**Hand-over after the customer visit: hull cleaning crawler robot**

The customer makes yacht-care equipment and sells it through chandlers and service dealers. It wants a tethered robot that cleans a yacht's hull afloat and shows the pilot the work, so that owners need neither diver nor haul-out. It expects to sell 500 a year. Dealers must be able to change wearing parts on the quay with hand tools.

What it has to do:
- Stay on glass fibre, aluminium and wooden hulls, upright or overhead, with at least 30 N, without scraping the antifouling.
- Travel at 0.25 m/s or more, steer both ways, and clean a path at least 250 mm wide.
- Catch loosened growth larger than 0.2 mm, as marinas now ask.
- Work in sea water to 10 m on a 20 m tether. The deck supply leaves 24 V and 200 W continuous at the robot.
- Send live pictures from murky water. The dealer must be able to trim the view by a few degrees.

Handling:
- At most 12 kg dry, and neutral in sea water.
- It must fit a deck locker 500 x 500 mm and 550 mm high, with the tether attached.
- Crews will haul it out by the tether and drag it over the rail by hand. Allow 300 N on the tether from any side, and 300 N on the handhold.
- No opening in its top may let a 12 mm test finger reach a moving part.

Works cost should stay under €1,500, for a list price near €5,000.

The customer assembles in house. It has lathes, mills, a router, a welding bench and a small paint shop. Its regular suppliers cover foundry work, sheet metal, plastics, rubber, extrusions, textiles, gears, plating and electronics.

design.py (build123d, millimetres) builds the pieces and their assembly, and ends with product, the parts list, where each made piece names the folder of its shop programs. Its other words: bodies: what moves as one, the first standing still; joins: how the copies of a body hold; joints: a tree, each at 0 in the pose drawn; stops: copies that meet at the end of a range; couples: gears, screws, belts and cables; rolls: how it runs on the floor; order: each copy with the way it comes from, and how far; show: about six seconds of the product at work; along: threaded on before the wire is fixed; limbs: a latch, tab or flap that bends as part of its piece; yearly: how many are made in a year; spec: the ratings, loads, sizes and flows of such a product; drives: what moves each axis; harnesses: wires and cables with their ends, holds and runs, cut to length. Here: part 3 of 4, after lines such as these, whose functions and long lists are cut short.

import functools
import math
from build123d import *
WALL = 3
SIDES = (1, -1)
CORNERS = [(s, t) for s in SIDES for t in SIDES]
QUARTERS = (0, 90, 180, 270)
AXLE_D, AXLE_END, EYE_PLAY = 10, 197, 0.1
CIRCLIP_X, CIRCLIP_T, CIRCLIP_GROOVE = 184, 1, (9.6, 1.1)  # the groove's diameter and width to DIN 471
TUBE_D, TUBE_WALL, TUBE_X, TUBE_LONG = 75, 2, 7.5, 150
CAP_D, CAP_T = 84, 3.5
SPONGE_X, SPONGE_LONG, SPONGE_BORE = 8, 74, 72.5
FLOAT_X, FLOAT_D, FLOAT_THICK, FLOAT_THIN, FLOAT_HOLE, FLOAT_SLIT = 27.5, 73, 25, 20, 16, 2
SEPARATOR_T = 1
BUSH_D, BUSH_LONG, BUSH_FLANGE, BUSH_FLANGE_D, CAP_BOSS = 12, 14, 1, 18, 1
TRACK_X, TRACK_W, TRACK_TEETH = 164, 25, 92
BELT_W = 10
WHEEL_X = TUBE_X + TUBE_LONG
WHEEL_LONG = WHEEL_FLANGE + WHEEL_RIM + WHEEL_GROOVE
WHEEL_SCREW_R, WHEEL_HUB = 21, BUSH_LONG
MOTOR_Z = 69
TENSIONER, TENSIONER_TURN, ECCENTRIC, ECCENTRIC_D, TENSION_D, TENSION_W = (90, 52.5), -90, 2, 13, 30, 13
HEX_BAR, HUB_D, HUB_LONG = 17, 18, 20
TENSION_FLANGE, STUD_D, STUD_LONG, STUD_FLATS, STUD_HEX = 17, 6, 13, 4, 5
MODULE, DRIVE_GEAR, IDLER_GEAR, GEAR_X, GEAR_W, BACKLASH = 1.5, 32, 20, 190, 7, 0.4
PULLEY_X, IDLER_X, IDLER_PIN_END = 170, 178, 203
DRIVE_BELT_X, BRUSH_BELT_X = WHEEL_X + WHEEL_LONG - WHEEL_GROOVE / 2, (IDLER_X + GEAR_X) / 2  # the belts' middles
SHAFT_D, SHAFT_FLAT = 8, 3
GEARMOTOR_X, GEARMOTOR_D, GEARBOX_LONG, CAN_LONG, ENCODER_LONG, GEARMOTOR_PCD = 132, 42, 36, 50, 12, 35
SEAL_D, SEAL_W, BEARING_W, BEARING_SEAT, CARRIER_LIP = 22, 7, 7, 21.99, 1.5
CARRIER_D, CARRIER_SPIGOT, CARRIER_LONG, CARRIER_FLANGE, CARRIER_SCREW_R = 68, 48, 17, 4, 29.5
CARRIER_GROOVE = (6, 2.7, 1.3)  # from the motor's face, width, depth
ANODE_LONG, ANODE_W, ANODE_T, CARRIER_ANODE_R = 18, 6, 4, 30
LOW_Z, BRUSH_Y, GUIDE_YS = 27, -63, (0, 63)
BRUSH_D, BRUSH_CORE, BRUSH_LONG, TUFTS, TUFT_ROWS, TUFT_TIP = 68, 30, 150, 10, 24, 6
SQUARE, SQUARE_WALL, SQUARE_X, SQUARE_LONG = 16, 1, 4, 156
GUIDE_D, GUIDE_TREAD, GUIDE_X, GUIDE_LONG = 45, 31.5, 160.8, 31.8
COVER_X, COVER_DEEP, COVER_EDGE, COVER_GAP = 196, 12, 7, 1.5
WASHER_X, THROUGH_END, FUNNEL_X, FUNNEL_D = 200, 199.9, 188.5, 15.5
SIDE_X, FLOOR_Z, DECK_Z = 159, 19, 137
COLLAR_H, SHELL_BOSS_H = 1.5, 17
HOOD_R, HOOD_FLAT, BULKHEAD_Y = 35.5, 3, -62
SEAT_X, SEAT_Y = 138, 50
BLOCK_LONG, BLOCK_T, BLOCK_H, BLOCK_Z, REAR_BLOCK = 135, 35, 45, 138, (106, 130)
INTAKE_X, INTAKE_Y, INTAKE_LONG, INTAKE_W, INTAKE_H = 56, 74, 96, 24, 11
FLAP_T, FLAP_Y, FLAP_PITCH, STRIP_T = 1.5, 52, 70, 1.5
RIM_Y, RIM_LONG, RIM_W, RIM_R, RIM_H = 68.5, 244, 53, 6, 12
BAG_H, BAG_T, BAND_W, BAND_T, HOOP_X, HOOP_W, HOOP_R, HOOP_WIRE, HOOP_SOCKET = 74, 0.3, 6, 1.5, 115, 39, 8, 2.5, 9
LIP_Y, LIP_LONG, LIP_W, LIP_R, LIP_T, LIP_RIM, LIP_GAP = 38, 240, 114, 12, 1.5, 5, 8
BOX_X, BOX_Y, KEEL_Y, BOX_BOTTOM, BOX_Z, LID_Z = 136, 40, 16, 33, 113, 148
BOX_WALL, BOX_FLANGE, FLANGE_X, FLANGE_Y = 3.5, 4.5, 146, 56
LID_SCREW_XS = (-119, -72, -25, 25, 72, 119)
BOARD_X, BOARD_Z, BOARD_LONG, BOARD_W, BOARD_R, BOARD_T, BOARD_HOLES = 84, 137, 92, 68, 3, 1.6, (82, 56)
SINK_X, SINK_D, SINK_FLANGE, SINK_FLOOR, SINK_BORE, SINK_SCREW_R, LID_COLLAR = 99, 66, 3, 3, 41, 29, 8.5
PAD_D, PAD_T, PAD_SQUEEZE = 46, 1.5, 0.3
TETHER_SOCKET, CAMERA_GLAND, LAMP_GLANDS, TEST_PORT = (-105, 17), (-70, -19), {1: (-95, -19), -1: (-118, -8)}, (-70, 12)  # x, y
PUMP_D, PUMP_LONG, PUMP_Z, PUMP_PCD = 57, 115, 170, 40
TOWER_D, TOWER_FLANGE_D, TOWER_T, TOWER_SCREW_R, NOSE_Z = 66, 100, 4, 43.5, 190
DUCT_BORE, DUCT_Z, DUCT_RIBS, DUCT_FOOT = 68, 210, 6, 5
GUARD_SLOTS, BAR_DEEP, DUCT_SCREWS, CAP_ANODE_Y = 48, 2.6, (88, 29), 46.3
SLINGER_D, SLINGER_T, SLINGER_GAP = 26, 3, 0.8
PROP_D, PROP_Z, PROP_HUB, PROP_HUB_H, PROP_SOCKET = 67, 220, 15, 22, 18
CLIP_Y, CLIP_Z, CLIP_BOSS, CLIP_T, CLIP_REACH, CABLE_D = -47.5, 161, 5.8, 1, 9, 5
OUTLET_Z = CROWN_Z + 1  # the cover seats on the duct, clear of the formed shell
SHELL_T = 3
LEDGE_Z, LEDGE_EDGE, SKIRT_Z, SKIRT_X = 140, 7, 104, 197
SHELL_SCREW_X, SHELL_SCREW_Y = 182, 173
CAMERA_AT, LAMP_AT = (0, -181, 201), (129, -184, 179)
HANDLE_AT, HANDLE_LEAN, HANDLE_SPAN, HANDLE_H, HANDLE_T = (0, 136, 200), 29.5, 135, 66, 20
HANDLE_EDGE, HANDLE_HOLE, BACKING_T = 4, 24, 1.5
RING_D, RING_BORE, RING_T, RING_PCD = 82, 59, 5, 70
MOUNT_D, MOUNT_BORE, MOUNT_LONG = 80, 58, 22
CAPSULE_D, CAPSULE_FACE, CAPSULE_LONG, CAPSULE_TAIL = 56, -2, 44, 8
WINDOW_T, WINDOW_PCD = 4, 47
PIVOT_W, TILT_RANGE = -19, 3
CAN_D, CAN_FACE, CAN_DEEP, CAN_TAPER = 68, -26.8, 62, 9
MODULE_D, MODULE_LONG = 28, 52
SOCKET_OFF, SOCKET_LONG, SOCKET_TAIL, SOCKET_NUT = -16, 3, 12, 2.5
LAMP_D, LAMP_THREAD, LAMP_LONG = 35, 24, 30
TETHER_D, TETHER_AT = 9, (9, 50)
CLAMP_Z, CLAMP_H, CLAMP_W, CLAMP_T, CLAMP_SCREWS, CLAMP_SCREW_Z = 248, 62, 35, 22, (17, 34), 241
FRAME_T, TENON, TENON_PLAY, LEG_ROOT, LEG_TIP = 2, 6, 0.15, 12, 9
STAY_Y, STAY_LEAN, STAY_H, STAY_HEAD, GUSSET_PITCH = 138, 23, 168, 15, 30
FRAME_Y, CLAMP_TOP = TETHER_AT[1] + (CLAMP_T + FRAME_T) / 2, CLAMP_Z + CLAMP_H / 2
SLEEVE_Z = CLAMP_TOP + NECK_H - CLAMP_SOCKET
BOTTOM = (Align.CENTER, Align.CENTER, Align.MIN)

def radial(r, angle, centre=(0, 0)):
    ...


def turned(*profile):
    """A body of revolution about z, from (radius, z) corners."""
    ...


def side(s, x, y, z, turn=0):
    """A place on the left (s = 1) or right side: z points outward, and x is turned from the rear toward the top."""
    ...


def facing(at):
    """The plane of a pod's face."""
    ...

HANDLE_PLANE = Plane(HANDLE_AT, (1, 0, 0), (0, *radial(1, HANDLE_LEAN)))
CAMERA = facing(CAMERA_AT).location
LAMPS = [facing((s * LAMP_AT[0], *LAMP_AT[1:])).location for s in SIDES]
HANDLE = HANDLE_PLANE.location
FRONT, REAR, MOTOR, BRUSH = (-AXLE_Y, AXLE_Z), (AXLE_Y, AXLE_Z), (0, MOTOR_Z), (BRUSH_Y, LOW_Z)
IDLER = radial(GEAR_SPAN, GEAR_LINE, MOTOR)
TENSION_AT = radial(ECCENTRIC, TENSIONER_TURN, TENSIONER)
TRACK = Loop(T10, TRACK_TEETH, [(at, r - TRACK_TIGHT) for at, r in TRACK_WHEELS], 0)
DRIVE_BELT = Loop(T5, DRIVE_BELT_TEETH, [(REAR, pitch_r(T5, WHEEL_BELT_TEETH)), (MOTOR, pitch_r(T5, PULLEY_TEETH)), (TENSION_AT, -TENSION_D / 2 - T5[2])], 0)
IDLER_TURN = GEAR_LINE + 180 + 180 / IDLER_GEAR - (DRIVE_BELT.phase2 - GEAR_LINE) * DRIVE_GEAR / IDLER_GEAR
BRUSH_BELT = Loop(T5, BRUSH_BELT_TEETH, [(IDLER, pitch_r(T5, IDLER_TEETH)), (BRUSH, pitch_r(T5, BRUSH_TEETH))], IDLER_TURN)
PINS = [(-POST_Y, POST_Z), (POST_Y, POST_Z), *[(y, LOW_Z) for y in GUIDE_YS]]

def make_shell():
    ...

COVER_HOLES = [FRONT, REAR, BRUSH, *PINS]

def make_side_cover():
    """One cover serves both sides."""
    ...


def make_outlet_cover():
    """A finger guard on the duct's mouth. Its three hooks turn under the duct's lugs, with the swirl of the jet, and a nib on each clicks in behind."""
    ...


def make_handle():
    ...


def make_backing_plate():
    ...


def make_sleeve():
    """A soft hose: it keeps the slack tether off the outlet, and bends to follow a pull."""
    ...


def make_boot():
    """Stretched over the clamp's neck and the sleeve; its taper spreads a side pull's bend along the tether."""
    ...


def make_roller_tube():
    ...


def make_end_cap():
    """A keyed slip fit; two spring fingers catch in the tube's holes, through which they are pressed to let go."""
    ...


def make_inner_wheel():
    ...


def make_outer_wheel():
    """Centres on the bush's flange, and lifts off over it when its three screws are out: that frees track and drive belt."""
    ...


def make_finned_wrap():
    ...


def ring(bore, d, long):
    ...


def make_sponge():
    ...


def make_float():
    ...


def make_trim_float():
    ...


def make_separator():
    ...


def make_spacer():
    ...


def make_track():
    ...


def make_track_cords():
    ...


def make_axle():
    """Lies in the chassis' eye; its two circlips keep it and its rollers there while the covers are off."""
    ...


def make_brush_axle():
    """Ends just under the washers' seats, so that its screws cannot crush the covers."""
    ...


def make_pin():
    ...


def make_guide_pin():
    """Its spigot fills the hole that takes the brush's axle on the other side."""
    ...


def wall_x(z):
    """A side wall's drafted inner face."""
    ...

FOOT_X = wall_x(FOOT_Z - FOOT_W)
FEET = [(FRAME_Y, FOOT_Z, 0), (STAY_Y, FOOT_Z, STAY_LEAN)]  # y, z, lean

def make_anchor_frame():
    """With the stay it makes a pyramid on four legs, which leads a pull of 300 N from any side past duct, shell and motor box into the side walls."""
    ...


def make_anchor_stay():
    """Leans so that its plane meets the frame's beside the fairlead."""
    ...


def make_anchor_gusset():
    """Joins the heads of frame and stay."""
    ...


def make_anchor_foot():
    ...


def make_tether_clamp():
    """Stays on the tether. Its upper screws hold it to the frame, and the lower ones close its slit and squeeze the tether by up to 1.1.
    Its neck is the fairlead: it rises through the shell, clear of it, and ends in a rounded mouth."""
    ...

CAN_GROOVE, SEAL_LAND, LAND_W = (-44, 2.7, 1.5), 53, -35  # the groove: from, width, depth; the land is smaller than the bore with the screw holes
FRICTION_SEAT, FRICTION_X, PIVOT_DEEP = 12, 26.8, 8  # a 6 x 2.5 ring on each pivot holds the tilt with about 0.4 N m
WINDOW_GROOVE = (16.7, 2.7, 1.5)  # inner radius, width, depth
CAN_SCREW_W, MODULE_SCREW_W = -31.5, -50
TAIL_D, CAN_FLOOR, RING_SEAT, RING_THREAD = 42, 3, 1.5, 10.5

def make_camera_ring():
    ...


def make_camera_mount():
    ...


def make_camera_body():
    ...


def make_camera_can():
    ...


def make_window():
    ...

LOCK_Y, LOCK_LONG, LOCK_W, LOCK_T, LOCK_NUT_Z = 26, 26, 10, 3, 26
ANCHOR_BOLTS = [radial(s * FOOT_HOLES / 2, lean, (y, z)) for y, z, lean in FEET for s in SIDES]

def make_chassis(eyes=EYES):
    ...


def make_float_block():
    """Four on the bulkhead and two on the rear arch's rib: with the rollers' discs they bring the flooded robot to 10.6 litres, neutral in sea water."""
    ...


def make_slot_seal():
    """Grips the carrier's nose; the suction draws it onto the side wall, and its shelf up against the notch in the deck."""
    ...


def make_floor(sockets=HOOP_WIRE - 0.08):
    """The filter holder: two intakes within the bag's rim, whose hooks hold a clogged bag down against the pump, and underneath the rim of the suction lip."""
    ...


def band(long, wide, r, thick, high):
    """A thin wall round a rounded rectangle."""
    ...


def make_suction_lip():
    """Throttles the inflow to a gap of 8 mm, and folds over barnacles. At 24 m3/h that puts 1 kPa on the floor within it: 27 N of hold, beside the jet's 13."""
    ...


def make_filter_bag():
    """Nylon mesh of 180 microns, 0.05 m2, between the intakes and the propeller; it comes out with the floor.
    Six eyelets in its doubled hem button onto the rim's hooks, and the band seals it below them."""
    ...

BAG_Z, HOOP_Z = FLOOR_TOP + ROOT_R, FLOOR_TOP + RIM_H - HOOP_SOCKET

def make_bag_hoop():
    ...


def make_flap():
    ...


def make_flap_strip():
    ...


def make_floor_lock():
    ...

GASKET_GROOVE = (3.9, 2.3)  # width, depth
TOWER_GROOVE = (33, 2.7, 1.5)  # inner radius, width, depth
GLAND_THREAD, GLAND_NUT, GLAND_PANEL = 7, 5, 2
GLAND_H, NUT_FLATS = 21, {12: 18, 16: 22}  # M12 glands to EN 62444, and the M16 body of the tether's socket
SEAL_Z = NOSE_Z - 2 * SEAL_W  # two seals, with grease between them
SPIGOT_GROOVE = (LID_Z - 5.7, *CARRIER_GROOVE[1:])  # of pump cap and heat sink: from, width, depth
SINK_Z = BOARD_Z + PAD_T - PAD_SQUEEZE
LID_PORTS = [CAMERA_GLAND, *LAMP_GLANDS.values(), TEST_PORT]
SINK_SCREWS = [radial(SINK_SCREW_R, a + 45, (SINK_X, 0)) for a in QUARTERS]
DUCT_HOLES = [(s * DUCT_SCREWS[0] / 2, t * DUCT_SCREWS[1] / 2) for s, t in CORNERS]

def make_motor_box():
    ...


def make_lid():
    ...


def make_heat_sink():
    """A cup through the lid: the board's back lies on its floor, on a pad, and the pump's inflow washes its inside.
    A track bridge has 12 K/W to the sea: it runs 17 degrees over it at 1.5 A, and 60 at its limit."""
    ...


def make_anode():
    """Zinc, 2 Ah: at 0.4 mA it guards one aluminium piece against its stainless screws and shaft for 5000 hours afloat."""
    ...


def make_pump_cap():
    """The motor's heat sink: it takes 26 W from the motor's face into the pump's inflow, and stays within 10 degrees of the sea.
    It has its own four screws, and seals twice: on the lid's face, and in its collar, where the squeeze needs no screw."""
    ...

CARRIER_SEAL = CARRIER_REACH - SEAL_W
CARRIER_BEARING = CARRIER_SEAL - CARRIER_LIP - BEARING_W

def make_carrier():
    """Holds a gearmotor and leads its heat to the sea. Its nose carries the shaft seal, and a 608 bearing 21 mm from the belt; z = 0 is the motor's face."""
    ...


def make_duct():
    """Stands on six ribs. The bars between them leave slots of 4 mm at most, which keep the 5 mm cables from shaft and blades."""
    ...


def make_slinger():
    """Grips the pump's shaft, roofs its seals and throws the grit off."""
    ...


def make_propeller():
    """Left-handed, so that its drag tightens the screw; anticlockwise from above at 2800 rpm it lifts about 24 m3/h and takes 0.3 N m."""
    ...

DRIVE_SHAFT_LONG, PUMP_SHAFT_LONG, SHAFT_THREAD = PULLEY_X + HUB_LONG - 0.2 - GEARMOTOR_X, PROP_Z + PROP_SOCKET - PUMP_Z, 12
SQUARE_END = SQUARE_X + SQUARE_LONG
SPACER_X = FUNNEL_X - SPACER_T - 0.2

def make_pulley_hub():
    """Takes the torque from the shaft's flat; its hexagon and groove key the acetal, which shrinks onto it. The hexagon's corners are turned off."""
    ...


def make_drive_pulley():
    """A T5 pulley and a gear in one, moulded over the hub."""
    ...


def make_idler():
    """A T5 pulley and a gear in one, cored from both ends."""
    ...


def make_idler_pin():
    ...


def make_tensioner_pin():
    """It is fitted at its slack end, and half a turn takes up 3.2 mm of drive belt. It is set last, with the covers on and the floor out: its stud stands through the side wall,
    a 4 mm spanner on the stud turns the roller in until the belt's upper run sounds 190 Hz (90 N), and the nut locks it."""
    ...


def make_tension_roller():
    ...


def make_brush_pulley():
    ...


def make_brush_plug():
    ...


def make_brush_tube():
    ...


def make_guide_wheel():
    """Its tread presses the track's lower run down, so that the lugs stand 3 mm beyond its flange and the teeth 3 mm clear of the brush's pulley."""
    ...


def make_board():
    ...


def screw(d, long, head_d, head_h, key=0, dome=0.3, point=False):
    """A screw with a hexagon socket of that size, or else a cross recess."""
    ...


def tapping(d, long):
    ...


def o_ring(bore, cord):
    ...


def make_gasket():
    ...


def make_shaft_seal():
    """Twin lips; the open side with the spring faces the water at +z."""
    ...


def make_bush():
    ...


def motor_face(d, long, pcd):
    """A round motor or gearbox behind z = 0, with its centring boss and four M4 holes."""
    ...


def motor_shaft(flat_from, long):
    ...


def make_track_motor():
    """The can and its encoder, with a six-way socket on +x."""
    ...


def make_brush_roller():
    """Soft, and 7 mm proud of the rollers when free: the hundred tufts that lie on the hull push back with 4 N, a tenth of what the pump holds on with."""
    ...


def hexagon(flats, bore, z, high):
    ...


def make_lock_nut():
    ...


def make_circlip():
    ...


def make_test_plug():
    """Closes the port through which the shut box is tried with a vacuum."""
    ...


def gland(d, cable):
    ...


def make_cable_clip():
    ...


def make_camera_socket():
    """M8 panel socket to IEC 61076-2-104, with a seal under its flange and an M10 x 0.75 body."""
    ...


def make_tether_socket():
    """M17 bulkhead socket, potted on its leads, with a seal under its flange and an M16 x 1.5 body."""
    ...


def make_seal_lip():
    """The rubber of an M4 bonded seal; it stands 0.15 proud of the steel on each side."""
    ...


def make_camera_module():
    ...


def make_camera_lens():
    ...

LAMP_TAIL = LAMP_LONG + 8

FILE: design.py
def make_lamp():
    r = LAMP_THREAD / 2
    return turned((0, -8), (2.5, -8), (2.5, -9), (4, -9), (8.5, -1), (9.5, -1), (9.5, 2.5), (LAMP_D / 2 - 0.6, 1.8), (LAMP_D / 2, 1), (LAMP_D / 2, 0), (r, 0),
                  (r, -LAMP_LONG), (6, -LAMP_LONG), (6, -LAMP_TAIL), (4, -LAMP_TAIL), (4, 7 - LAMP_TAIL), (0, 7 - LAMP_TAIL))


def rod(d, long):
    with BuildPart() as body:
        Cylinder(d / 2, long, align=BOTTOM)
    return body.part


# ---- Places ----

ROLLERS = [(s, at) for s in SIDES for at in ((*FRONT, TRACK.phase2), (*REAR, 0))]  # side; y, z, turn
FLIP = Rot(180, 0, 0)
OUTER_X = WHEEL_X + WHEEL_LONG
CARRIER_FACE = GEARMOTOR_X + CARRIER_LONG
BEARING_X = GEARMOTOR_X + CARRIER_BEARING
SEALING_T, WASHER_T, THIN_WASHER_T, SPRING_T, STUD_WASHER_T, LOCK_RING_GAP = 1, 1, 0.8, 1.2, 1.5, 1.5
PIVOT_LONG = 18
BLOCK_PAIRS = [*[(1, BULKHEAD_Y - 1.3 - BLOCK_T / 2, z) for z in (BLOCK_Z - BLOCK_H, BLOCK_Z)], (1.4, *REAR_BLOCK)]  # gap, y, z
CLAMP_BOLTS = [Pos(TETHER_AT[0] + t * CLAMP_SCREWS[0] / 2, FRAME_Y + FRAME_T / 2, CLAMP_SCREW_Z + s * CLAMP_SCREWS[1] / 2) * Rot(-90, 0, 0) for s, t in CORNERS]
TRESTLES = [Pos(0, y, z) * Rot(90 + lean, 0, 0) * Pos(0, 0, -FRAME_T / 2) for y, z, lean in FEET]
ANODES = [*[side(s, CARRIER_FACE, 0, MOTOR_Z + CARRIER_ANODE_R) for s in SIDES], Pos(0, CAP_ANODE_Y, LID_Z + TOWER_T)]
MOTOR_SCREWS = [side(s, CARRIER_FACE, *radial(GEARMOTOR_PCD / 2, a, MOTOR)) for s in SIDES for a in QUARTERS]
PUMP_SCREWS = [Pos(*radial(PUMP_PCD / 2, a), PUMP_Z + TOWER_T) for a in QUARTERS]


def up(z):
    return Pos(0, 0, z)


def inside_wall(s, y, z):
    """A place on a side wall's drafted inner face; z points inward."""
    return side(s, wall_x(z - 5), y, z) * FLIP


if __name__ == "__main__":
    cover, tube, cap, inner, outer, wrap, sponge = make_side_cover(), make_roller_tube(), make_end_cap(), make_inner_wheel(), make_outer_wheel(), make_finned_wrap(), make_sponge()
    disc, trim_disc, separator, spacer, bush, track, axle, pin = make_float(), make_trim_float(), make_separator(), make_spacer(), make_bush(), make_track(), make_axle(), make_pin()
    carrier, gearbox, track_motor, seal = make_carrier(), motor_face(GEARMOTOR_D, GEARBOX_LONG, GEARMOTOR_PCD), make_track_motor(), make_shaft_seal()
    shaft, pulley, idler, idler_pin = motor_shaft(PULLEY_X - GEARMOTOR_X, DRIVE_SHAFT_LONG), make_drive_pulley(), make_idler(), make_idler_pin()
    drive_belt, brush_belt, guide = DRIVE_BELT.band(BELT_W), BRUSH_BELT.band(BELT_W), make_guide_wheel()
    cords, hub, tensioner_pin, tension_roller = make_track_cords(), make_pulley_hub(), make_tensioner_pin(), make_tension_roller()
    brush_tube, brush_roller, brush_plug, brush_pulley = make_brush_tube(), make_brush_roller(), make_brush_plug(), make_brush_pulley()
    block, slot_seal, flap, strip, lock = make_float_block(), make_slot_seal(), make_flap(), make_flap_strip(), make_floor_lock()
    bearing_outer, bearing_inner, carrier_ring, friction_ring = ring(13, SEAL_D, BEARING_W), ring(SHAFT_D, 12.5, BEARING_W), o_ring(45, 2), o_ring(6, 2.5)
    lamp, lamp_lens, lamp_nut = make_lamp(), rod(19, 2), hexagon(28, LAMP_THREAD, 0, 5)
    small_gland, small_nut, pivot = gland(12, CABLE_D), hexagon(NUT_FLATS[12], 12, 0, GLAND_NUT), rod(3, PIVOT_LONG)
    m5, m4_button, m4_cap, m3_cap = screw(5, 12, 8.5, 5, 4), screw(4, 10, 7.6, 2.2, 2.5, 1.8), screw(4, 14, 7, 4, 3), screw(3, 10, 5.5, 3, 2.5)
    m4_long, m4_short, m4_lock, lock_nut = screw(4, 25, 7, 4, 3), screw(4, 12, 7, 4, 3), screw(4, 20, 7.6, 2.2, 2.5, 1.8), make_lock_nut()
    spring_washer, lock_ring, m4_washer, seal_ring, seal_lip = ring(5.3, 11, SPRING_T), o_ring(4, 2), ring(4.3, 12, WASHER_T), ring(5.4, 7.2, SEALING_T), make_seal_lip()
    t29, t29_16, t35_13, t35_16, t42_19, t42_25 = tapping(2.9, 9.5), tapping(2.9, 16), tapping(3.5, 13), tapping(3.5, 16), tapping(4.2, 19), tapping(4.2, 25)
    guide_pin, circlip, hoop, anode, anchor_foot, gusset = make_guide_pin(), make_circlip(), make_bag_hoop(), make_anode(), make_anchor_foot(), make_anchor_gusset()
    assembly = Compound(children=[
        Pos() * make_chassis(),  # Chassis-1
        *[Pos(s * (gap + BLOCK_LONG) / 2, y, z) * block for gap, y, z in BLOCK_PAIRS for s in SIDES],  # Float block
        *[side(s, SIDE_X, *at) * pin for s in SIDES for at in PINS[:-1]],  # Pin
        *[side(s, SIDE_X, *PINS[-1]) * guide_pin for s in SIDES],  # Guide pin
        *[side(s, SIDE_X, *IDLER) * idler_pin for s in SIDES],  # Idler pin
        *[side(s, SIDE_X, *TENSIONER, TENSIONER_TURN) * tensioner_pin for s in SIDES],  # Tensioner pin
        *[inside_wall(s, *TENSIONER) * ring(6.4, 14, STUD_WASHER_T) for s in SIDES],  # Tensioner washer
        *[inside_wall(s, *TENSIONER) * up(STUD_WASHER_T) * hexagon(10, STUD_D, 0, 5.2) for s in SIDES],  # Tensioner nut
        *[inside_wall(s, *at) * m5 for s in SIDES for at in (*PINS, IDLER)],  # Pin screw
        *[side(s, SIDE_X, *MOTOR, 90 - 90 * s) * slot_seal for s in SIDES],  # Slot seal
        *[side(s, COVER_X, 0, 0, 90 - 90 * s) * cover for s in SIDES],  # Side cover
        *[side(s, WASHER_X, s * y, z) * spring_washer for s in SIDES for y, z in COVER_HOLES],  # Side washer
        *[side(s, WASHER_X + SPRING_T, s * y, z) * m5 for s in SIDES for y, z in COVER_HOLES],  # Side screw
        up(FLOOR_Z) * make_floor(),  # Floor-1
        *[Pos(s * INTAKE_X, FLAP_Y, FLOOR_Z + INTAKE_H) * flap for s in SIDES],  # Valve flap
        *[Pos(s * INTAKE_X, FLAP_Y, FLOOR_Z + INTAKE_H + FLAP_T - 0.2) * strip for s in SIDES],  # Flap strip
        *[Pos(s * INTAKE_X + t * FLAP_PITCH / 2, FLAP_Y, FLOOR_Z + INTAKE_H + FLAP_T - 0.2 + STRIP_T) * t29 for s, t in CORNERS],  # Flap screw
        *[Pos(s * HOOP_X, RIM_Y - HOOP_W / 2, HOOP_Z) * Rot(0, 0, 90) * hoop for s in SIDES],  # Bag hoop

        Pos(0, RIM_Y, BAG_Z) * make_filter_bag(),  # Filter bag-1
        Pos(0, RIM_Y, BAG_Z + 0.5) * band(RIM_LONG + 2 * BAG_T - 0.2, RIM_W + 2 * BAG_T - 0.2, RIM_R + BAG_T - 0.1, BAND_T, BAND_W),  # Bag band-1
        Pos(0, LIP_Y, LIP_GAP) * make_suction_lip(),  # Suction lip-1
        *[Pos(s * SEAT_X, LOCK_Y, FLOOR_Z - LOCK_T) * lock for s in SIDES],  # Floor lock
        *[Pos(s * SEAT_X, LOCK_Y, FLOOR_Z - LOCK_T - LOCK_RING_GAP / 2) * lock_ring for s in SIDES],  # Lock friction ring
        *[Pos(s * SEAT_X, LOCK_Y, FLOOR_Z - LOCK_T - LOCK_RING_GAP) * FLIP * m4_lock for s in SIDES],  # Lock screw
        *[Pos(s * SEAT_X, LOCK_Y, LOCK_NUT_Z) * lock_nut for s in SIDES],  # Lock nut

        *[side(1, -AXLE_END, *at) * axle for at in (FRONT, REAR)],  # Axle
        side(1, -THROUGH_END, *BRUSH) * make_brush_axle(),  # Brush axle-1
        *[side(s, CIRCLIP_X, *at) * circlip for s, at in ROLLERS],  # Circlip
        *[side(s, TUBE_X, *at) * tube for s, at in ROLLERS],  # Roller tube
        *[side(s, TUBE_X - CAP_T, *at) * cap for s, at in ROLLERS],  # End cap
        *[side(s, TUBE_X - CAP_T - CAP_BOSS, *at) * FLIP * bush for s, at in ROLLERS],  # Cap bush
        *[side(s, WHEEL_X, *at) * inner for s, at in ROLLERS],  # Inner wheel
        *[side(s, OUTER_X, *at) * outer for s, at in ROLLERS],  # Outer wheel
        *[side(s, OUTER_X, *at) * bush for s, at in ROLLERS],  # Wheel bush
        *[side(s, OUTER_X + WALL, *radial(WHEEL_SCREW_R, a + at[2], at)) * t35_13 for s, at in ROLLERS for a in (0, 120, 240)],  # Wheel screw
        *[side(s, SPONGE_X, *at) * sponge for s, at in ROLLERS],  # Sponge sleeve
        *[side(s, SPONGE_X + SPONGE_LONG, *at) * wrap for s, at in ROLLERS],  # Finned wrap
        *[side(s, FLOAT_X + k * FLOAT_THICK, *at) * disc for s, at in ROLLERS for k in range(4)],  # Float
        *[side(s, FLOAT_X + 4 * FLOAT_THICK, *at) * trim_disc for s, at in ROLLERS],  # Trim float
        *[side(s, FLOAT_X - SEPARATOR_T, *at) * separator for s, at in ROLLERS],  # Separator
        *[side(s, SPACER_X, *at) * spacer for s, at in ROLLERS],  # Spacer
        *[side(1, s * (TRACK_X + TRACK_W / 2) - TRACK_W / 2, 0, 0) * track for s in SIDES],  # Track
        *[side(1, s * (TRACK_X + TRACK_W / 2) - TRACK_W / 2, 0, 0) * cords for s in SIDES],  # Track cords
        *[side(s, GUIDE_X, y, LOW_Z) * guide for s in SIDES for y in GUIDE_YS],  # Guide wheel

        *[side(s, PULLEY_X, *MOTOR, DRIVE_BELT.phase2) * pulley for s in SIDES],  # Drive pulley
        *[side(s, PULLEY_X, *MOTOR, DRIVE_BELT.phase2) * hub for s in SIDES],  # Pulley hub
        *[side(s, PULLEY_X, *TENSION_AT) * tension_roller for s in SIDES],  # Tension roller
        *[side(s, IDLER_X, *IDLER, IDLER_TURN) * idler for s in SIDES],  # Idler
        *[side(s, PULLEY_X + HUB_LONG, *MOTOR) * m4_washer for s in SIDES],  # Pulley washer
        *[side(s, PULLEY_X + HUB_LONG + WASHER_T, *MOTOR) * m4_button for s in SIDES],  # Pulley screw
        *[side(1, s * DRIVE_BELT_X - BELT_W / 2, 0, 0) * drive_belt for s in SIDES],  # Drive belt
        *[side(1, s * BRUSH_BELT_X - BELT_W / 2, 0, 0) * brush_belt for s in SIDES],  # Brush belt
        *[side(s, SQUARE_X, *BRUSH, BRUSH_BELT.phase2) * brush_tube for s in SIDES],  # Brush tube
        *[side(s, SQUARE_X, *BRUSH, BRUSH_BELT.phase2) * brush_plug for s in SIDES],  # Brush plug
        *[side(s, SQUARE_END, *BRUSH, BRUSH_BELT.phase2) * brush_pulley for s in SIDES],  # Brush pulley
        *[side(1, s * (SQUARE_X + BRUSH_LONG / 2) - BRUSH_LONG / 2, *BRUSH) * brush_roller for s in SIDES],  # Brush roller

        Pos() * make_motor_box(),  # Motor box-1
        *[side(s, GEARMOTOR_X, *MOTOR, 90) * carrier for s in SIDES],  # Carrier
        *[side(s, GEARMOTOR_X + CARRIER_GROOVE[0] + CARRIER_GROOVE[1] / 2, *MOTOR) * carrier_ring for s in SIDES],  # Carrier O-ring
        *[side(s, CARRIER_FACE, *radial(CARRIER_SCREW_R, a + 45, MOTOR)) * t35_13 for s in SIDES for a in QUARTERS],  # Carrier screw
        *[side(s, BEARING_X, *MOTOR) * bearing_outer for s in SIDES],  # Bearing outer ring
        *[side(s, BEARING_X, *MOTOR) * bearing_inner for s in SIDES],  # Bearing inner ring
        *[place * seal for place in (*[side(s, GEARMOTOR_X + CARRIER_SEAL, *MOTOR) for s in SIDES], up(SEAL_Z), up(SEAL_Z + SEAL_W))],  # Shaft seal
        *[side(s, GEARMOTOR_X, *MOTOR, 90) * gearbox for s in SIDES],  # Track gearbox
        *[side(s, GEARMOTOR_X, *MOTOR, 90) * track_motor for s in SIDES],  # Track motor
        *[side(s, GEARMOTOR_X, *MOTOR, DRIVE_BELT.phase2) * shaft for s in SIDES],  # Gearmotor shaft
        *[place * seal_ring for place in (*MOTOR_SCREWS, *PUMP_SCREWS)],  # Bonded seal
        *[place * seal_lip for place in (*MOTOR_SCREWS, *PUMP_SCREWS)],  # Bonded seal lip
        *[place * up(SEALING_T) * m4_long for place in MOTOR_SCREWS],  # Gearmotor screw
        *[place * anode for place in ANODES],  # Anode
        *[place * up(ANODE_T) * screw(3, 8, 5.5, 3, 2.5) for place in ANODES],  # Anode screw
        up(BOX_Z - GASKET_GROOVE[1] / 2) * make_gasket(),  # Lid O-ring-1
        Pos() * make_lid(),  # Lid-1
        *[Pos(x, s * SEAT_Y, BOX_Z + BOX_FLANGE) * t35_16 for s in SIDES for x in LID_SCREW_XS],  # Lid screw
        *[Pos(s * SEAT_X, t * SEAT_Y, BOX_Z + BOX_FLANGE) * t42_19 for s, t in CORNERS],  # Box screw
        Pos(BOARD_X, 0, BOARD_Z) * FLIP * make_board(),  # Board-1
        *[Pos(BOARD_X + s * BOARD_HOLES[0] / 2, t * BOARD_HOLES[1] / 2, BOARD_Z - BOARD_T) * FLIP * t29 for s, t in CORNERS],  # Board screw
        Pos(SINK_X, 0) * make_heat_sink(),  # Heat sink-1
        Pos(SINK_X, 0, SPIGOT_GROOVE[0] + SPIGOT_GROOVE[1] / 2) * carrier_ring,  # Sink O-ring-1
        Pos(SINK_X, 0, SINK_Z - PAD_T + PAD_SQUEEZE / 2) * rod(PAD_D, PAD_T),  # Thermal pad-1
        *[Pos(*at, LID_Z + SINK_FLANGE) * t29 for at in SINK_SCREWS],  # Sink screw
        Pos(*TETHER_SOCKET, LID_Z) * make_tether_socket(),  # Tether socket-1
        Pos(*TETHER_SOCKET, LID_Z - GLAND_PANEL - GLAND_NUT) * hexagon(NUT_FLATS[16], 16, 0, GLAND_NUT),  # Tether socket nut-1
        *[Pos(*at, LID_Z) * small_gland for at in (CAMERA_GLAND, *LAMP_GLANDS.values())],  # Gland
        *[Pos(*at, LID_Z - GLAND_PANEL - GLAND_NUT) * small_nut for at in LID_PORTS],  # Gland nut
        Pos(*TEST_PORT, LID_Z) * make_test_plug(),  # Test plug-1

        Pos() * make_pump_cap(),  # Pump cap-1
        up(LID_Z + TOWER_GROOVE[2] / 2) * o_ring(67, 2),  # Pump O-ring-1
        up(SPIGOT_GROOVE[0] + SPIGOT_GROOVE[1] / 2) * o_ring(61, 2),  # Cap O-ring-1
        *[Pos(*radial(TOWER_SCREW_R, a + 45), LID_Z + TOWER_T) * t35_13 for a in QUARTERS],  # Pump cap screw
        up(NOSE_Z + SLINGER_GAP) * make_slinger(),  # Slinger-1
        up(PUMP_Z) * motor_face(PUMP_D, PUMP_LONG, PUMP_PCD),  # Pump motor-1
        up(PUMP_Z) * motor_shaft(PROP_Z - PUMP_Z - 1, PUMP_SHAFT_LONG),  # Pump shaft-1
        *[place * up(SEALING_T) * m4_short for place in PUMP_SCREWS],  # Pump screw
        Pos() * make_duct(),  # Duct-1
        *[Pos(*at, LID_Z + TOWER_T + DUCT_FOOT) * t29_16 for at in DUCT_HOLES],  # Duct screw
        Pos(0, CLIP_Y, CLIP_Z) * make_cable_clip(),  # Cable clip-1
        Pos(0, CLIP_Y, CLIP_Z + 2 * CLIP_T) * t29,  # Clip screw-1
        up(PROP_Z) * make_propeller(),  # Propeller-1
        up(PROP_Z + PROP_HUB_H) * screw(4, 12, 8, 3.1, dome=1.5),  # Propeller screw-1

        TRESTLES[0] * make_anchor_frame(),  # Anchor frame-1
        TRESTLES[1] * make_anchor_stay(),  # Anchor stay-1
        *[side(1, TETHER_AT[0] + (s * GUSSET_PITCH - FRAME_T) / 2, 0, 0) * gusset for s in SIDES],  # Anchor gusset
        *[side(s, FOOT_X - FRAME_T, *at) * anchor_foot for at in FEET for s in SIDES],  # Anchor foot
        *[side(s, SIDE_X + COLLAR_H, *at) * m4_washer for s in SIDES for at in ANCHOR_BOLTS],  # Anchor washer
        *[side(s, SIDE_X + COLLAR_H + WASHER_T, *at) * m4_cap for s in SIDES for at in ANCHOR_BOLTS],  # Anchor screw
        *[side(s, FOOT_X - FRAME_T, *at) * FLIP * lock_nut for s in SIDES for at in ANCHOR_BOLTS],  # Anchor nut
        Pos(*TETHER_AT, CLAMP_Z) * make_tether_clamp(),  # Tether clamp-1
        *[place * ring(4.3, 9, THIN_WASHER_T) for place in CLAMP_BOLTS],  # Clamp washer
        *[place * up(THIN_WASHER_T) * m4_long for place in CLAMP_BOLTS],  # Clamp screw
        Pos(*TETHER_AT, CLAMP_TOP) * make_boot(),  # Tether boot-1
        Pos(*TETHER_AT, SLEEVE_Z) * make_sleeve(),  # Tether sleeve-1

        Pos() * make_shell(),  # Shell-1
        *[Pos(s * SHELL_SCREW_X, t * SHELL_SCREW_Y, LEDGE_Z) * t42_19 for s, t in CORNERS],  # Shell screw
        up(OUTLET_Z) * make_outlet_cover(),  # Outlet cover-1
        HANDLE * Rot(90, 0, 0) * make_handle(),  # Handle-1
        HANDLE * up(-SHELL_T - BACKING_T) * make_backing_plate(),  # Backing plate-1
        *[HANDLE * Pos(s * HANDLE_SPAN / 2, 0, -SHELL_T - BACKING_T) * FLIP * t42_25 for s in SIDES],  # Handle screw
        *[place * lamp for place in LAMPS],  # Lamp
        *[place * up(-1) * lamp_lens for place in LAMPS],  # Lamp lens
        *[place * up(-SHELL_T - 5) * lamp_nut for place in LAMPS],  # Lamp nut
        CAMERA * make_camera_ring(),  # Camera ring-1
        *[CAMERA * Pos(*radial(RING_PCD / 2, a), RING_SEAT) * m4_cap for a in QUARTERS],  # Ring screw
        CAMERA * make_camera_mount(),  # Camera mount-1
        *[CAMERA * side(s, MOUNT_D / 2 - 0.5 - PIVOT_LONG, 0, PIVOT_W) * pivot for s in SIDES],  # Pivot pin
        CAMERA * make_camera_body(),  # Camera body-1
        *[CAMERA * side(s, (FRICTION_X + MOUNT_BORE / 2) / 2, 0, PIVOT_W) * friction_ring for s in SIDES],  # Friction ring
        CAMERA * up(CAPSULE_FACE - WINDOW_GROOVE[2] / 2) * o_ring(34, 2),  # Window O-ring-1
        CAMERA * up(CAPSULE_FACE) * make_window(),  # Window-1
        *[CAMERA * Pos(*radial(WINDOW_PCD / 2, a + 45), CAPSULE_FACE + WINDOW_T) * m3_cap for a in QUARTERS],  # Window screw
        CAMERA * up(CAPSULE_FACE - 1) * make_camera_module(),  # Camera module-1
        CAMERA * up(CAPSULE_FACE - 6) * make_camera_lens(),  # Camera lens-1
        CAMERA * side(1, MODULE_D / 2 + 6, 0, MODULE_SCREW_W) * turned((0, 0), (2, 0), (2, -5.5), (1.5, -6), (0, -6)),  # Module screw-1
        CAMERA * up(CAN_GROOVE[0] + CAN_GROOVE[1] / 2) * o_ring(49.5, 2),  # Can O-ring-1
        CAMERA * make_camera_can(),  # Camera can-1
        *[CAMERA * side(s, CAN_D / 2, 0, CAN_SCREW_W) * screw(3, 12, 5.5, 3, 2.5) for s in SIDES],  # Can screw
        CAMERA * Pos(SOCKET_OFF, 0, CAN_FACE - CAN_DEEP) * FLIP * make_camera_socket(),  # Camera socket-1
        CAMERA * Pos(SOCKET_OFF, 0, CAN_FACE - CAN_DEEP + CAN_FLOOR) * hexagon(12, 10, 0, SOCKET_NUT),  # Socket nut-1
    ])


# ---- Product ----

def n(piece, *which):
    """Names of copies: n("Pin", 2) is Pin-2, and n("Pin", 1, 4) is Pin-1 to Pin-4."""
    return [f"{piece}-{k}" for k in range(which[0], which[-1] + 1)]


def share(piece, i, each):
    """The i-th set of `each` copies."""
    return n(piece, each * (i - 1) + 1, each * i)


def made(name, material, finish, **more):
    return {name: {"folder": name.lower().replace(" ", "_"), "material": material, "finish": finish, **more}}


def bought(name, what, material, finish, grams, **more):
    return {name: {"bought": what, "material": material, "finish": finish, "grams": grams, **more}}


def fixing(what, *names):
    """Marine stainless; machine screws have a locking patch."""
    return {name: {"bought": what, "material": STEEL, "finish": "stainless steel"} for name in names}


def thread(male, d, pitch, start, end):
    return {"male": male, "d": d, "pitch": pitch, "from": start, "to": end}


def face_threads(pcd):
    return [thread(False, 4, 0.7, (*radial(pcd / 2, a), 0), (*radial(pcd / 2, a), -9)) for a in QUARTERS]


def shaft_threads(long):
    return [thread(False, 4, 0.7, (0, 0, long), (0, 0, long - SHAFT_THREAD))]


def put(copies, way=None, travel=30):
    step = {"put": [copies] if isinstance(copies, str) else copies}
    return step | ({"in_place": way} if isinstance(way, str) else {"from": list(way), "travel": travel} if way else {})


def group(name, *steps):
    return {"group": name, "steps": list(steps)}


def spot(place, x, y, z):
    return list((place * Pos(x, y, z)).position)


STEEL, ALUMINIUM, ACETAL, FILLED = "stainless steel 316", "aluminium 6061-T6", "acetal (POM)", "PP-GF30"
WHITE, BLACK, ANODISED = "white plastic", "black plastic", "dark grey anodised aluminium"
GEARMOTOR = "planetary gear motor 42 mm, 24 V, 1.5 A, 24:1, 138 rpm, 1.3 N m, Hall encoder, long stainless shaft"
PUMP = "brushless motor 57 x 115, 24 V, 5 A, 2800 rpm, 0.32 N m, Hall sensors, polished stainless shaft"
LAMP = "underwater LED lamp 12 V 3 W, 280 lm, IP68, M24 x 1.5 body, M8 socket"
BUSH = "flanged plain bush 10 x 12 x 15, flange 18, plastic"
LARGE_WASHER, CONICAL_WASHER = ("large washer ISO 7093 M4", STEEL, "stainless steel", 0.8), ("conical washer DIN 6796 M5", STEEL, "stainless steel", 0.7)
BONDED = "bonded seal M4, 4.1 x 7.2 x 1, stainless ring with NBR lip"
MODULE_NAME = "colour bullet camera module 28 x 52, 12 V 1 W, composite video"
ABOVE, BELOW = (0, 0, 1), (0, 0, -1)
VIEW = facing(CAMERA_AT).z_dir
AHEAD, BEHIND = tuple(VIEW), tuple(-VIEW)
HANDS = [(1, "left", 1), (2, "right", -1)]
HALF_ROLLERS = [(1, "left front roller"), (2, "left rear roller"), (3, "right front roller"), (4, "right rear roller")]

PIECES = {
    **made("Shell", "ASA", WHITE), **made("Chassis", "ASA", WHITE), **made("Side cover", "ASA", WHITE), **made("Floor", "ASA", WHITE),
    **made("Duct", "ASA", WHITE), **made("Outlet cover", "ASA", WHITE), **made("Handle", "HDPE", WHITE), **made("Backing plate", STEEL, "stainless steel"),
    **made("Valve flap", "rubber EPDM", "black rubber"), **made("Flap strip", STEEL, "stainless steel"), **made("Floor lock", ACETAL, BLACK),
    **made("Slot seal", "rubber EPDM", "black rubber"), **made("Tether sleeve", "TPU", "#8b8d95 plastic"), **made("Tether clamp", ACETAL, BLACK), **made("Tether boot", "rubber EPDM", "#8b8d95 rubber"),
    **made("Anchor frame", STEEL, "stainless steel"), **made("Anchor stay", STEEL, "stainless steel"), **made("Anchor gusset", STEEL, "stainless steel"), **made("Anchor foot", STEEL, "stainless steel"),
    **made("Filter bag", "fabric", "white fabric"), **made("Bag hoop", STEEL, "stainless steel"), **made("Suction lip", "rubber EPDM", "black rubber"),
    **made("Heat sink", ALUMINIUM, ANODISED), **made("Anode", "zinc", "grey zinc"), **made("Slinger", "rubber EPDM", "black rubber"),
    **made("Brush axle", STEEL, "stainless steel"), **made("Guide pin", STEEL, "stainless steel"),
    **made("Axle", STEEL, "stainless steel"), **made("Pin", STEEL, "stainless steel"), **made("Idler pin", STEEL, "stainless steel"), **made("Spacer", ACETAL, WHITE),
    **made("Roller tube", "ABS", WHITE), **made("End cap", "ASA", WHITE), **made("Inner wheel", "ASA", WHITE), **made("Outer wheel", "ASA", WHITE),
    **made("Finned wrap", "rubber NR", "#0b5fcf rubber"), **made("Track", "rubber NR", "#7c5a22 rubber"),
    **made("Sponge sleeve", "foam", "#d3cfa6 foam"),  # PVA sponge
    **made("Float", "foam", "light grey foam"), **made("Trim float", "foam", "light grey foam"), **made("Float block", "foam", "light grey foam"),
    **made("Separator", "rubber EPDM", "black rubber"),
    **made("Guide wheel", ACETAL, WHITE), **made("Drive pulley", ACETAL, WHITE), **made("Idler", ACETAL, BLACK),
    **made("Pulley hub", STEEL, "stainless steel"), **made("Tensioner pin", STEEL, "stainless steel"), **made("Tension roller", ACETAL, WHITE),
    **made("Brush pulley", ACETAL, WHITE), **made("Brush plug", ACETAL, WHITE), **made("Brush tube", ALUMINIUM, "aluminium"),
    **made("Motor box", FILLED, BLACK), **made("Lid", FILLED, BLACK), **made("Pump cap", ALUMINIUM, ANODISED), **made("Carrier", ALUMINIUM, ANODISED),
    **made("Propeller", FILLED, "#e9dcae plastic"), **made("Board", "FR4", "green"),
    **made("Camera ring", ACETAL, BLACK), **made("Camera mount", ACETAL, BLACK), **made("Camera body", ACETAL, BLACK), **made("Camera can", ACETAL, BLACK),
    **made("Window", "acrylic", "clear"),
    **bought("Track gearbox", GEARMOTOR, "steel", "steel", 270, threads=face_threads(GEARMOTOR_PCD)),
    **bought("Track motor", GEARMOTOR, "zinc steel", "grey zinc steel", 300),
    **bought("Gearmotor shaft", GEARMOTOR, STEEL, "stainless steel", 32, threads=shaft_threads(DRIVE_SHAFT_LONG)),
    **bought("Pump motor", PUMP, "steel and aluminium", "dark grey paint", 1120, threads=face_threads(PUMP_PCD)),
    **bought("Pump shaft", PUMP, STEEL, "stainless steel", 33, threads=shaft_threads(PUMP_SHAFT_LONG)),
    **bought("Shaft seal", "rotary shaft seal 8 x 22 x 7, twin lip, NBR, stainless spring, 1.5 bar", "rubber NBR", "black rubber", 5),
    **bought("Drive belt", "timing belt T5, 10 wide, endless, 500 long, 100 teeth, aramid cords", "polyurethane rubber", "black rubber", 11, flexible=True),
    **bought("Brush belt", "timing belt T5, 10 wide, endless, 165 long, 33 teeth, aramid cords", "polyurethane rubber", "black rubber", 4, flexible=True),
    **bought("Brush roller", "roller brush 68 x 150, soft, 240 tufts of 130 nylon bristles of 0.15 mm, 16 mm square bore", "PA6", "#c9c79a plastic", 85),
    **bought("Track cords", "endless ply of dipped polyester cord, 0.6 x 21, 918 long, 17 cords of 150 N", "polyester fabric", "white fabric", 8),
    **bought("Cap bush", BUSH, ACETAL, "dark grey plastic", 1), **bought("Wheel bush", BUSH, ACETAL, "dark grey plastic", 1),
    **bought("Lid O-ring", "O-ring 218 x 3, NBR", "rubber NBR", "black rubber", 6),
    **bought("Cable clip", "P-clip for 5 mm cable", "PA6", BLACK, 0.4),
    **bought("Bag band", "rubber band, EPDM, 250 flat x 6 x 1.5", "rubber EPDM", "black rubber", 5),
    **bought("Thermal pad", "thermal gap pad 46 x 1.5, very soft silicone, 3 W/mK, insulating, self-adhesive", "silicone", "light grey rubber", 7),
    **bought("Circlip", "shaft circlip DIN 471 10 x 1, groove 9.6 x 1.1", STEEL, "stainless steel", 0.4, flexible=True),
    **bought("Test plug", "blanking plug M12 x 1.5, nylon, IP68, with sealing ring", "PA6", "light grey plastic", 1.7, threads=[thread(True, 12, 1.5, (0, 0, 0), (0, 0, -GLAND_THREAD))]),
    **bought("Tether socket", "underwater circular connector M17, 6 pins, bulkhead, with leads, IP68 to 3 bar, 60 V, 14 A", STEEL, "stainless steel", 30,
             threads=[thread(True, 16, 1.5, (0, 0, 0), (0, 0, -GLAND_THREAD - 1))]),
    **bought("Bonded seal", BONDED, STEEL, "stainless steel", 0.15), **bought("Bonded seal lip", BONDED, "rubber NBR", "black rubber", 0.02),
    **bought("Gland", "cable gland M12 x 1.5, cable 3.5 to 7 mm, nylon, IP68, with sealing ring", "PA6", "light grey plastic", 4, threads=[thread(True, 12, 1.5, (0, 0, 0), (0, 0, -GLAND_THREAD))]),
    **bought("Tether socket nut", "locknut M16 x 1.5", "PA6", "light grey plastic", 1.2, threads=[thread(False, 16, 1.5, (0, 0, 0), (0, 0, GLAND_NUT))]),
    **bought("Gland nut", "gland locknut M12 x 1.5", "PA6", "light grey plastic", 0.7, threads=[thread(False, 12, 1.5, (0, 0, 0), (0, 0, GLAND_NUT))]),
    **bought("Lamp", LAMP, STEEL, "stainless steel", 70, threads=[thread(True, LAMP_THREAD, 1.5, (0, 0, 0), (0, 0, -LAMP_LONG))]), **bought("Lamp lens", LAMP, "glass", "clear", 1.5),
    **bought("Lamp nut", "locknut M24 x 1.5", "PA6", BLACK, 1.5, threads=[thread(False, LAMP_THREAD, 1.5, (0, 0, 0), (0, 0, 5))]),
    **bought("Camera module", MODULE_NAME, "aluminium", "black paint", 55), **bought("Camera lens", MODULE_NAME, "glass", "clear", 1.5),
    **bought("Camera socket", "circular connector M8 A, 4 pins, panel, front mount, IP68, 30 V, 3 A", STEEL, "stainless steel", 6, threads=[thread(True, 10, 0.75, (0, 0, 0), (0, 0, -SOCKET_TAIL))]),
    **bought("Socket nut", "panel locknut M10 x 0.75", STEEL, "stainless steel", 1, threads=[thread(False, 10, 0.75, (0, 0, 0), (0, 0, SOCKET_NUT))]),
    "Bearing outer ring": {"bought": "BEARING 608"}, "Bearing inner ring": {"bought": "BEARING 608"},
    **{name: {"bought": f"ORING {size}", "material": "rubber NBR"} for name, size in
       (("Carrier O-ring", "45x2"), ("Sink O-ring", "45x2"), ("Pump O-ring", "67x2"), ("Cap O-ring", "61x2"),
        ("Friction ring", "6x2.5"), ("Lock friction ring", "4x2"), ("Window O-ring", "34x2"), ("Can O-ring", "49.5x2"))},
    **bought("Pulley washer", *LARGE_WASHER), **fixing("ISO7089 M4", "Clamp washer"), **bought("Anchor washer", *LARGE_WASHER),
    **bought("Side washer", *CONICAL_WASHER), **bought("Tensioner washer", "conical washer DIN 6796 M6", STEEL, "stainless steel", 1.4),
    **bought("Pivot pin", "grooved pin ISO 8741 3 x 18, half length", STEEL, "stainless steel", 1),
    **fixing("ISO4762 M5x12", "Pin screw", "Side screw"), **fixing("ISO4032 M6", "Tensioner nut"), **fixing("ISO7380 M4x10", "Pulley screw"),
    **fixing("ISO7380 M4x20", "Lock screw"), **fixing("ISO10511 M4", "Lock nut", "Anchor nut"), **fixing("ISO4762 M3x8", "Anode screw"),
    **fixing("ISO4762 M4x25", "Gearmotor screw", "Clamp screw"), **fixing("ISO4762 M4x12", "Pump screw"), **fixing("ISO7045 M4x12", "Propeller screw"), **fixing("ISO4762 M4x14", "Ring screw", "Anchor screw"),
    **fixing("ISO4762 M3x10", "Window screw"), **fixing("ISO4762 M3x12", "Can screw"), **fixing("ISO4026 M4x6", "Module screw"),
    **fixing("TAPPING 2.9x9.5", "Flap screw", "Board screw", "Clip screw", "Sink screw"), **fixing("TAPPING 3.5x13", "Wheel screw", "Carrier screw", "Pump cap screw"),
    **fixing("TAPPING 3.5x16", "Lid screw"), **fixing("TAPPING 2.9x16", "Duct screw"), **fixing("TAPPING 4.2x19", "Shell screw", "Box screw"),
    **fixing("TAPPING 4.2x25", "Handle screw"),
}

BODIES = {
    "frame": ["Chassis-1"],
    **{name: [f"{p}-{j}" for p in ("Roller tube", "End cap", "Cap bush", "Inner wheel", "Outer wheel", "Wheel bush", "Sponge sleeve", "Finned wrap", "Trim float", "Separator")]
       + share("Float", j, 4) + share("Wheel screw", j, 3) for j, name in HALF_ROLLERS},
    **{f"{hand} drive": [f"{p}-{i}" for p in ("Gearmotor shaft", "Bearing inner ring", "Drive pulley", "Pulley hub", "Pulley washer", "Pulley screw")] for i, hand, _ in HANDS},
    **{f"{hand} idler": n("Idler", i) for i, hand, _ in HANDS},
    **{f"{hand} tensioner": n("Tension roller", i) for i, hand, _ in HANDS},
    **{f"{hand} brush": [f"Brush {p}-{i}" for p in ("tube", "plug", "pulley", "roller")] for i, hand, _ in HANDS},
    **{f"{hand} guide {k}": n("Guide wheel", 2 * i + k - 2) for i, hand, _ in HANDS for k in (1, 2)},
    **{f"{hand} lock": n("Floor lock", i) for i, hand, _ in HANDS},
    "propeller": ["Pump shaft-1", "Slinger-1", "Propeller-1", "Propeller screw-1"],
    "camera": [f"{p}-1" for p in ("Camera body", "Window O-ring", "Window", "Camera module", "Camera lens", "Module screw", "Can O-ring", "Camera can", "Camera socket", "Socket nut")]
    + n("Window screw", 1, 4) + n("Can screw", 1, 2) + n("Friction ring", 1, 2),
}


def hinge(body, at, axis=(1, 0, 0), **more):
    return {"name": body, "type": "hinge", "on": "frame", "moves": body, "at": at, "axis": axis, **more}


JOINTS = [
    *[joint for i, hand, s in HANDS for joint in (
        hinge(f"{hand} drive", (s * BEARING_X, *MOTOR)),
        hinge(f"{hand} rear roller", (s * WHEEL_X, *REAR)), hinge(f"{hand} front roller", (s * WHEEL_X, *FRONT)),
        hinge(f"{hand} idler", (s * GEAR_X, *IDLER)), hinge(f"{hand} brush", (s * SQUARE_END, *BRUSH)), hinge(f"{hand} tensioner", (s * IDLER_X, *TENSION_AT)),
        *[hinge(f"{hand} guide {k}", (s * IDLER_X, y, LOW_Z)) for k, y in enumerate(GUIDE_YS, 1)],
        hinge(f"{hand} lock", (s * SEAT_X, LOCK_Y, FLOOR_Z), ABOVE, range=[0, 90], holds_by=[f"Lock friction ring-{i}", f"Floor lock-{i}"]))],
    hinge("propeller", (0, 0, PUMP_Z), ABOVE),
    hinge("camera", spot(CAMERA, 0, 0, PIVOT_W), range=[-TILT_RANGE, TILT_RANGE], holds_by=["Friction ring-1", "Camera mount-1"]),
]

COUPLES = [couple for i, hand, _ in HANDS for couple in (
    {"follows": f"{hand} rear roller", "drive": f"{hand} drive", "between": [f"Inner wheel-{2 * i}", f"Drive pulley-{i}"], "belt": f"Drive belt-{i}"},
    {"follows": f"{hand} tensioner", "drive": f"{hand} drive", "between": [f"Tension roller-{i}", f"Drive pulley-{i}"], "belt": f"Drive belt-{i}", "crossed": True},
    {"follows": f"{hand} front roller", "drive": f"{hand} rear roller", "between": [f"Inner wheel-{2 * i - 1}", f"Inner wheel-{2 * i}"], "belt": f"Track-{i}"},
    {"follows": f"{hand} idler", "drive": f"{hand} drive", "ratio": -DRIVE_GEAR / IDLER_GEAR, "between": [f"Idler-{i}", f"Drive pulley-{i}"]},
    {"follows": f"{hand} brush", "drive": f"{hand} idler", "between": [f"Brush pulley-{i}", f"Idler-{i}"], "belt": f"Brush belt-{i}"},
    *[{"follows": f"{hand} guide {k}", "drive": f"{hand} {end} roller", "between": [f"Guide wheel-{2 * i + k - 2}", f"Outer wheel-{2 * i + k - 2}"], "belt": f"Track-{i}"}
      for k, end in ((1, "front"), (2, "rear"))])]

JOINS = [
    *[join for j, _ in HALF_ROLLERS for join in (
        [f"Inner wheel-{j}", f"Roller tube-{j}", "glue"], [f"End cap-{j}", f"Roller tube-{j}", "snap"],
        [f"Cap bush-{j}", f"End cap-{j}", "press"], [f"Wheel bush-{j}", f"Inner wheel-{j}", "press"],
        *[[copy, f"Roller tube-{j}", "press"] for copy in (*[f"{p}-{j}" for p in ("Sponge sleeve", "Finned wrap", "Separator", "Trim float")], *share("Float", j, 4))])],
    *[join for i, _, _ in HANDS for join in (
        *[[f"Brush {p}-{i}", f"Brush tube-{i}", "press"] for p in ("plug", "pulley", "roller")],  # push fits, keyed by the square and shut in between the covers
        [f"Shaft seal-{i}", f"Carrier-{i}", "press"], [f"Bearing outer ring-{i}", f"Carrier-{i}", "press"], [f"Pivot pin-{i}", "Camera mount-1", "press"],
        [f"Bearing inner ring-{i}", f"Gearmotor shaft-{i}", "press"],  # a push fit, so that the gearmotor can be changed
        [f"Slot seal-{i}", f"Carrier-{i}", "press"], [f"Track-{i}", f"Track cords-{i}", "overmould"], [f"Drive pulley-{i}", f"Pulley hub-{i}", "overmould"])],
    *[[copy, "Pump cap-1", "press"] for copy in n("Shaft seal", 3, 4)], ["Slinger-1", "Pump shaft-1", "press"], ["Thermal pad-1", "Heat sink-1", "glue"],
    *[[copy, "Floor-1", "press"] for copy in n("Bag hoop", 1, 2)], ["Bag band-1", "Filter bag-1", "press"], ["Filter bag-1", "Floor-1", "press"], ["Suction lip-1", "Floor-1", "glue"],
    *[[copy, "Chassis-1", "press"] for copy in n("Lock nut", 1, 2)], *[[copy, "Chassis-1", "glue"] for copy in n("Float block", 1, 6)], ["Outlet cover-1", "Duct-1", "snap"],
    *[[copy, f"Anchor {piece}-1", "weld"] for i, piece in ((1, "frame"), (2, "stay")) for copy in (*n("Anchor gusset", 1, 2), *share("Anchor foot", i, 2))],  # TIG fillets; on the gussets, outside only
    ["Tether sleeve-1", "Tether clamp-1", "press"], ["Tether boot-1", "Tether clamp-1", "press"],
]


def sealed(i, screws, way):
    """The i-th set of four bonded seals, and their screws."""
    return [*[put(list(pair), way) for pair in zip(share("Bonded seal", i, 4), share("Bonded seal lip", i, 4))], put(screws, way)]


def drive_group(i, s):
    outside, inside = (s, 0, 0), (-s, 0, 0)
    return group(f"drive {i}", put(f"Carrier-{i}"), put([f"Bearing outer ring-{i}", f"Bearing inner ring-{i}"], inside), put(f"Carrier O-ring-{i}", inside),
                 put([f"Track gearbox-{i}", f"Track motor-{i}", f"Gearmotor shaft-{i}"], inside, 80), *sealed(i, share("Gearmotor screw", i, 4), outside),
                 *[put(f"{piece}-{i}", outside, 40) for piece in ("Shaft seal", "Anode", "Anode screw")])


def roller_group(j, s):
    inside = (-s, 0, 0)
    stack = [f"Roller tube-{j}", f"Finned wrap-{j}", f"Sponge sleeve-{j}", f"Trim float-{j}", *share("Float", j, 4)[::-1], f"Separator-{j}", f"End cap-{j}", f"Cap bush-{j}"]
    return group(f"roller {j}", put(f"Inner wheel-{j}"), put(f"Wheel bush-{j}", (s, 0, 0)), *[put(copy, inside, 160) for copy in stack])


def brush_group(i, s):
    return group(f"brush {i}", put(f"Brush tube-{i}"), put(f"Brush plug-{i}", (-s, 0, 0)),
                 *[put(copy, (s, 0, 0), 170) for copy in (f"Brush roller-{i}", f"Brush pulley-{i}")])


def side_steps(i, s):
    outside = (s, 0, 0)
    return [put(f"Slot seal-{i}", outside, 40), put(share("Guide wheel", i, 2), outside, 40), put(f"@track {i}", outside, 50),
            *[put(f"{piece}-{i}", outside, 40) for piece in ("Drive belt", "Brush belt")], put(f"@drive pulley {i}", outside, 40),
            *[put(f"{piece}-{i}", outside, 40) for piece in ("Pulley washer", "Pulley screw", "Idler", "Tension roller")],
            *[put(share(piece, i, each), outside) for piece, each in (("Outer wheel", 2), ("Wheel screw", 6), ("Spacer", 2), ("Side cover", 1), ("Side washer", 7), ("Side screw", 7))]]


ORDER = [
    *[drive_group(i, s) for i, _, s in HANDS],
    group("pump", put("Pump cap-1"), *[put(copy, ABOVE) for copy in (*n("Shaft seal", 3, 4), "Anode-3", "Anode screw-3")], put("Pump O-ring-1", BELOW), put("Cap O-ring-1", BELOW),
          put(["Pump motor-1", "Pump shaft-1"], BELOW, 100), *sealed(3, n("Pump screw", 1, 4), ABOVE), put("Slinger-1", ABOVE, 60)),
    group("heat sink", put("Heat sink-1"), put("Sink O-ring-1", BELOW), put("Thermal pad-1", BELOW)),
    group("lid", put("Lid-1"), put(["Tether socket-1", "Test plug-1", *n("Gland", 1, 3)], ABOVE), put(["Tether socket nut-1", *n("Gland nut", 1, 4)], BELOW, 50),
          put("@heat sink", ABOVE), put(n("Sink screw", 1, 4), ABOVE), put("Board-1", BELOW, 50), put(n("Board screw", 1, 4), BELOW, 50),
          put("@pump", ABOVE, 110), put(n("Pump cap screw", 1, 4), ABOVE), put("Duct-1", ABOVE, 100), put(n("Duct screw", 1, 4), ABOVE, 160),
          put("Cable clip-1", (0, -1, 0)), put("Clip screw-1", ABOVE, 150)),
    group("motor box", put("Motor box-1"), *[step for i, _, s in HANDS for step in (put(f"@drive {i}", (s, 0, 0), 130), put(share("Carrier screw", i, 4), (s, 0, 0)))],
          put("Lid O-ring-1", ABOVE), put("@lid", ABOVE, 80), put(n("Lid screw", 1, 12), ABOVE, 200)),
    *[roller_group(j, s) for j, (s, _) in enumerate(ROLLERS, 1)],
    *[brush_group(i, s) for i, _, s in HANDS],
    group("can", put("Camera can-1"), put("Camera socket-1", BEHIND), put("Socket nut-1", AHEAD, 70)),
    group("camera", put("Camera body-1"), put(["Camera module-1", "Camera lens-1"], BEHIND, 60), put("Module screw-1", (1, 0, 0)),
          *[put(f"Friction ring-{i}", (s, 0, 0)) for i, _, s in HANDS], put("Window O-ring-1", AHEAD), put("Window-1", AHEAD), put(n("Window screw", 1, 4), AHEAD),
          put("Can O-ring-1", BEHIND), put("@can", BEHIND, 50), *[put(f"Can screw-{i}", (s, 0, 0)) for i, _, s in HANDS],
          put("Camera mount-1", AHEAD, 40), *[put(f"Pivot pin-{i}", (s, 0, 0)) for i, _, s in HANDS]),
    group("shell", put("Shell-1"), {"put": ["@camera"], "path": [list(-8 * VIEW), [0, 70, 0], [0, 0, -180]]}, put("Camera ring-1", AHEAD), put(n("Ring screw", 1, 4), AHEAD),
          *[put([f"Lamp-{i}", f"Lamp lens-{i}"], AHEAD, 50) for i in (1, 2)], {"put": n("Lamp nut", 1, 2), "path": [list(-36 * VIEW), [0, 20, 0], [0, 0, -130]]},
          put("Handle-1", tuple(HANDLE_PLANE.z_dir)), {"put": ["Backing plate-1"], "path": [list(-10 * HANDLE_PLANE.z_dir), [0, 0, -120]]},
          {"put": n("Handle screw", 1, 2), "path": [list(-32 * HANDLE_PLANE.z_dir), [0, 0, -120]]}),
    group("floor", put("Floor-1"), put("Suction lip-1", BELOW), put(n("Valve flap", 1, 2), ABOVE), put(n("Flap strip", 1, 2), ABOVE), put(n("Flap screw", 1, 4), ABOVE),
          put(n("Bag hoop", 1, 2), ABOVE), put("Filter bag-1", ABOVE, 90), put("Bag band-1", ABOVE, 90)),
    *[group(f"anchor {piece}", put(f"Anchor {piece}-1"), *[put(copy, (s, 0, 0)) for copy, s in zip(share("Anchor foot", i, 2), SIDES)]) for i, piece in ((1, "frame"), (2, "stay"))],
    group("anchor", put("@anchor frame"), put(n("Anchor gusset", 1, 2), (0, 1, 0)), put("@anchor stay", (0, *radial(1, STAY_LEAN)))),
    group("tether clamp", put("Tether clamp-1"), put("Tether boot-1", ABOVE, 40), put("Tether sleeve-1", ABOVE, 60)),
    *[group(f"{piece.lower()} {i}", put(f"{insert}-{i}"), put(f"{piece}-{i}", (s, 0, 0))) for i, _, s in HANDS for piece, insert in (("Track", "Track cords"), ("Drive pulley", "Pulley hub"))],
    put("Chassis-1"),
    *[step for i, _, s in HANDS for step in (put([*share("Pin", i, 3), *[f"{p} pin-{i}" for p in ("Guide", "Idler", "Tensioner")]], (s, 0, 0), 40),
                                             put(share("Pin screw", i, 5), (-s, 0, 0), 14), *[put(f"Tensioner {p}-{i}", (-s, 0, 0), 20) for p in ("washer", "nut")])],
    put(n("Lock nut", 1, 2), ABOVE, 130), *[put(share("Float block", k, 2), ABOVE, 80) for k in (1, 2, 3)], put("@anchor", ABOVE, 60),
    *[put(share(f"Anchor {p}", i, 4), (s, 0, 0), 14) for i, _, s in HANDS for p in ("washer", "screw")],
    *[{"put": share("Anchor nut", 2 * i + k, 2), "path": [[-90 * s, 0, 0], way]} for i, _, s in HANDS for k, way in ((-1, [0, 0, -130]), (0, [0, 30, 70]))],
    put("@motor box", ABOVE, 260), put(n("Box screw", 1, 4), ABOVE, 60),
    put(n("Axle", 1, 2), (1, 0, 0), 410), *[put(copy, (s, 0, 0), 210) for j, (s, _) in enumerate(ROLLERS, 1) for copy in (f"@roller {j}", f"Circlip-{j}")],
    put("@brush 1", BELOW, 70), put("@brush 2", BELOW, 70), put("Brush axle-1", (1, 0, 0), 410),
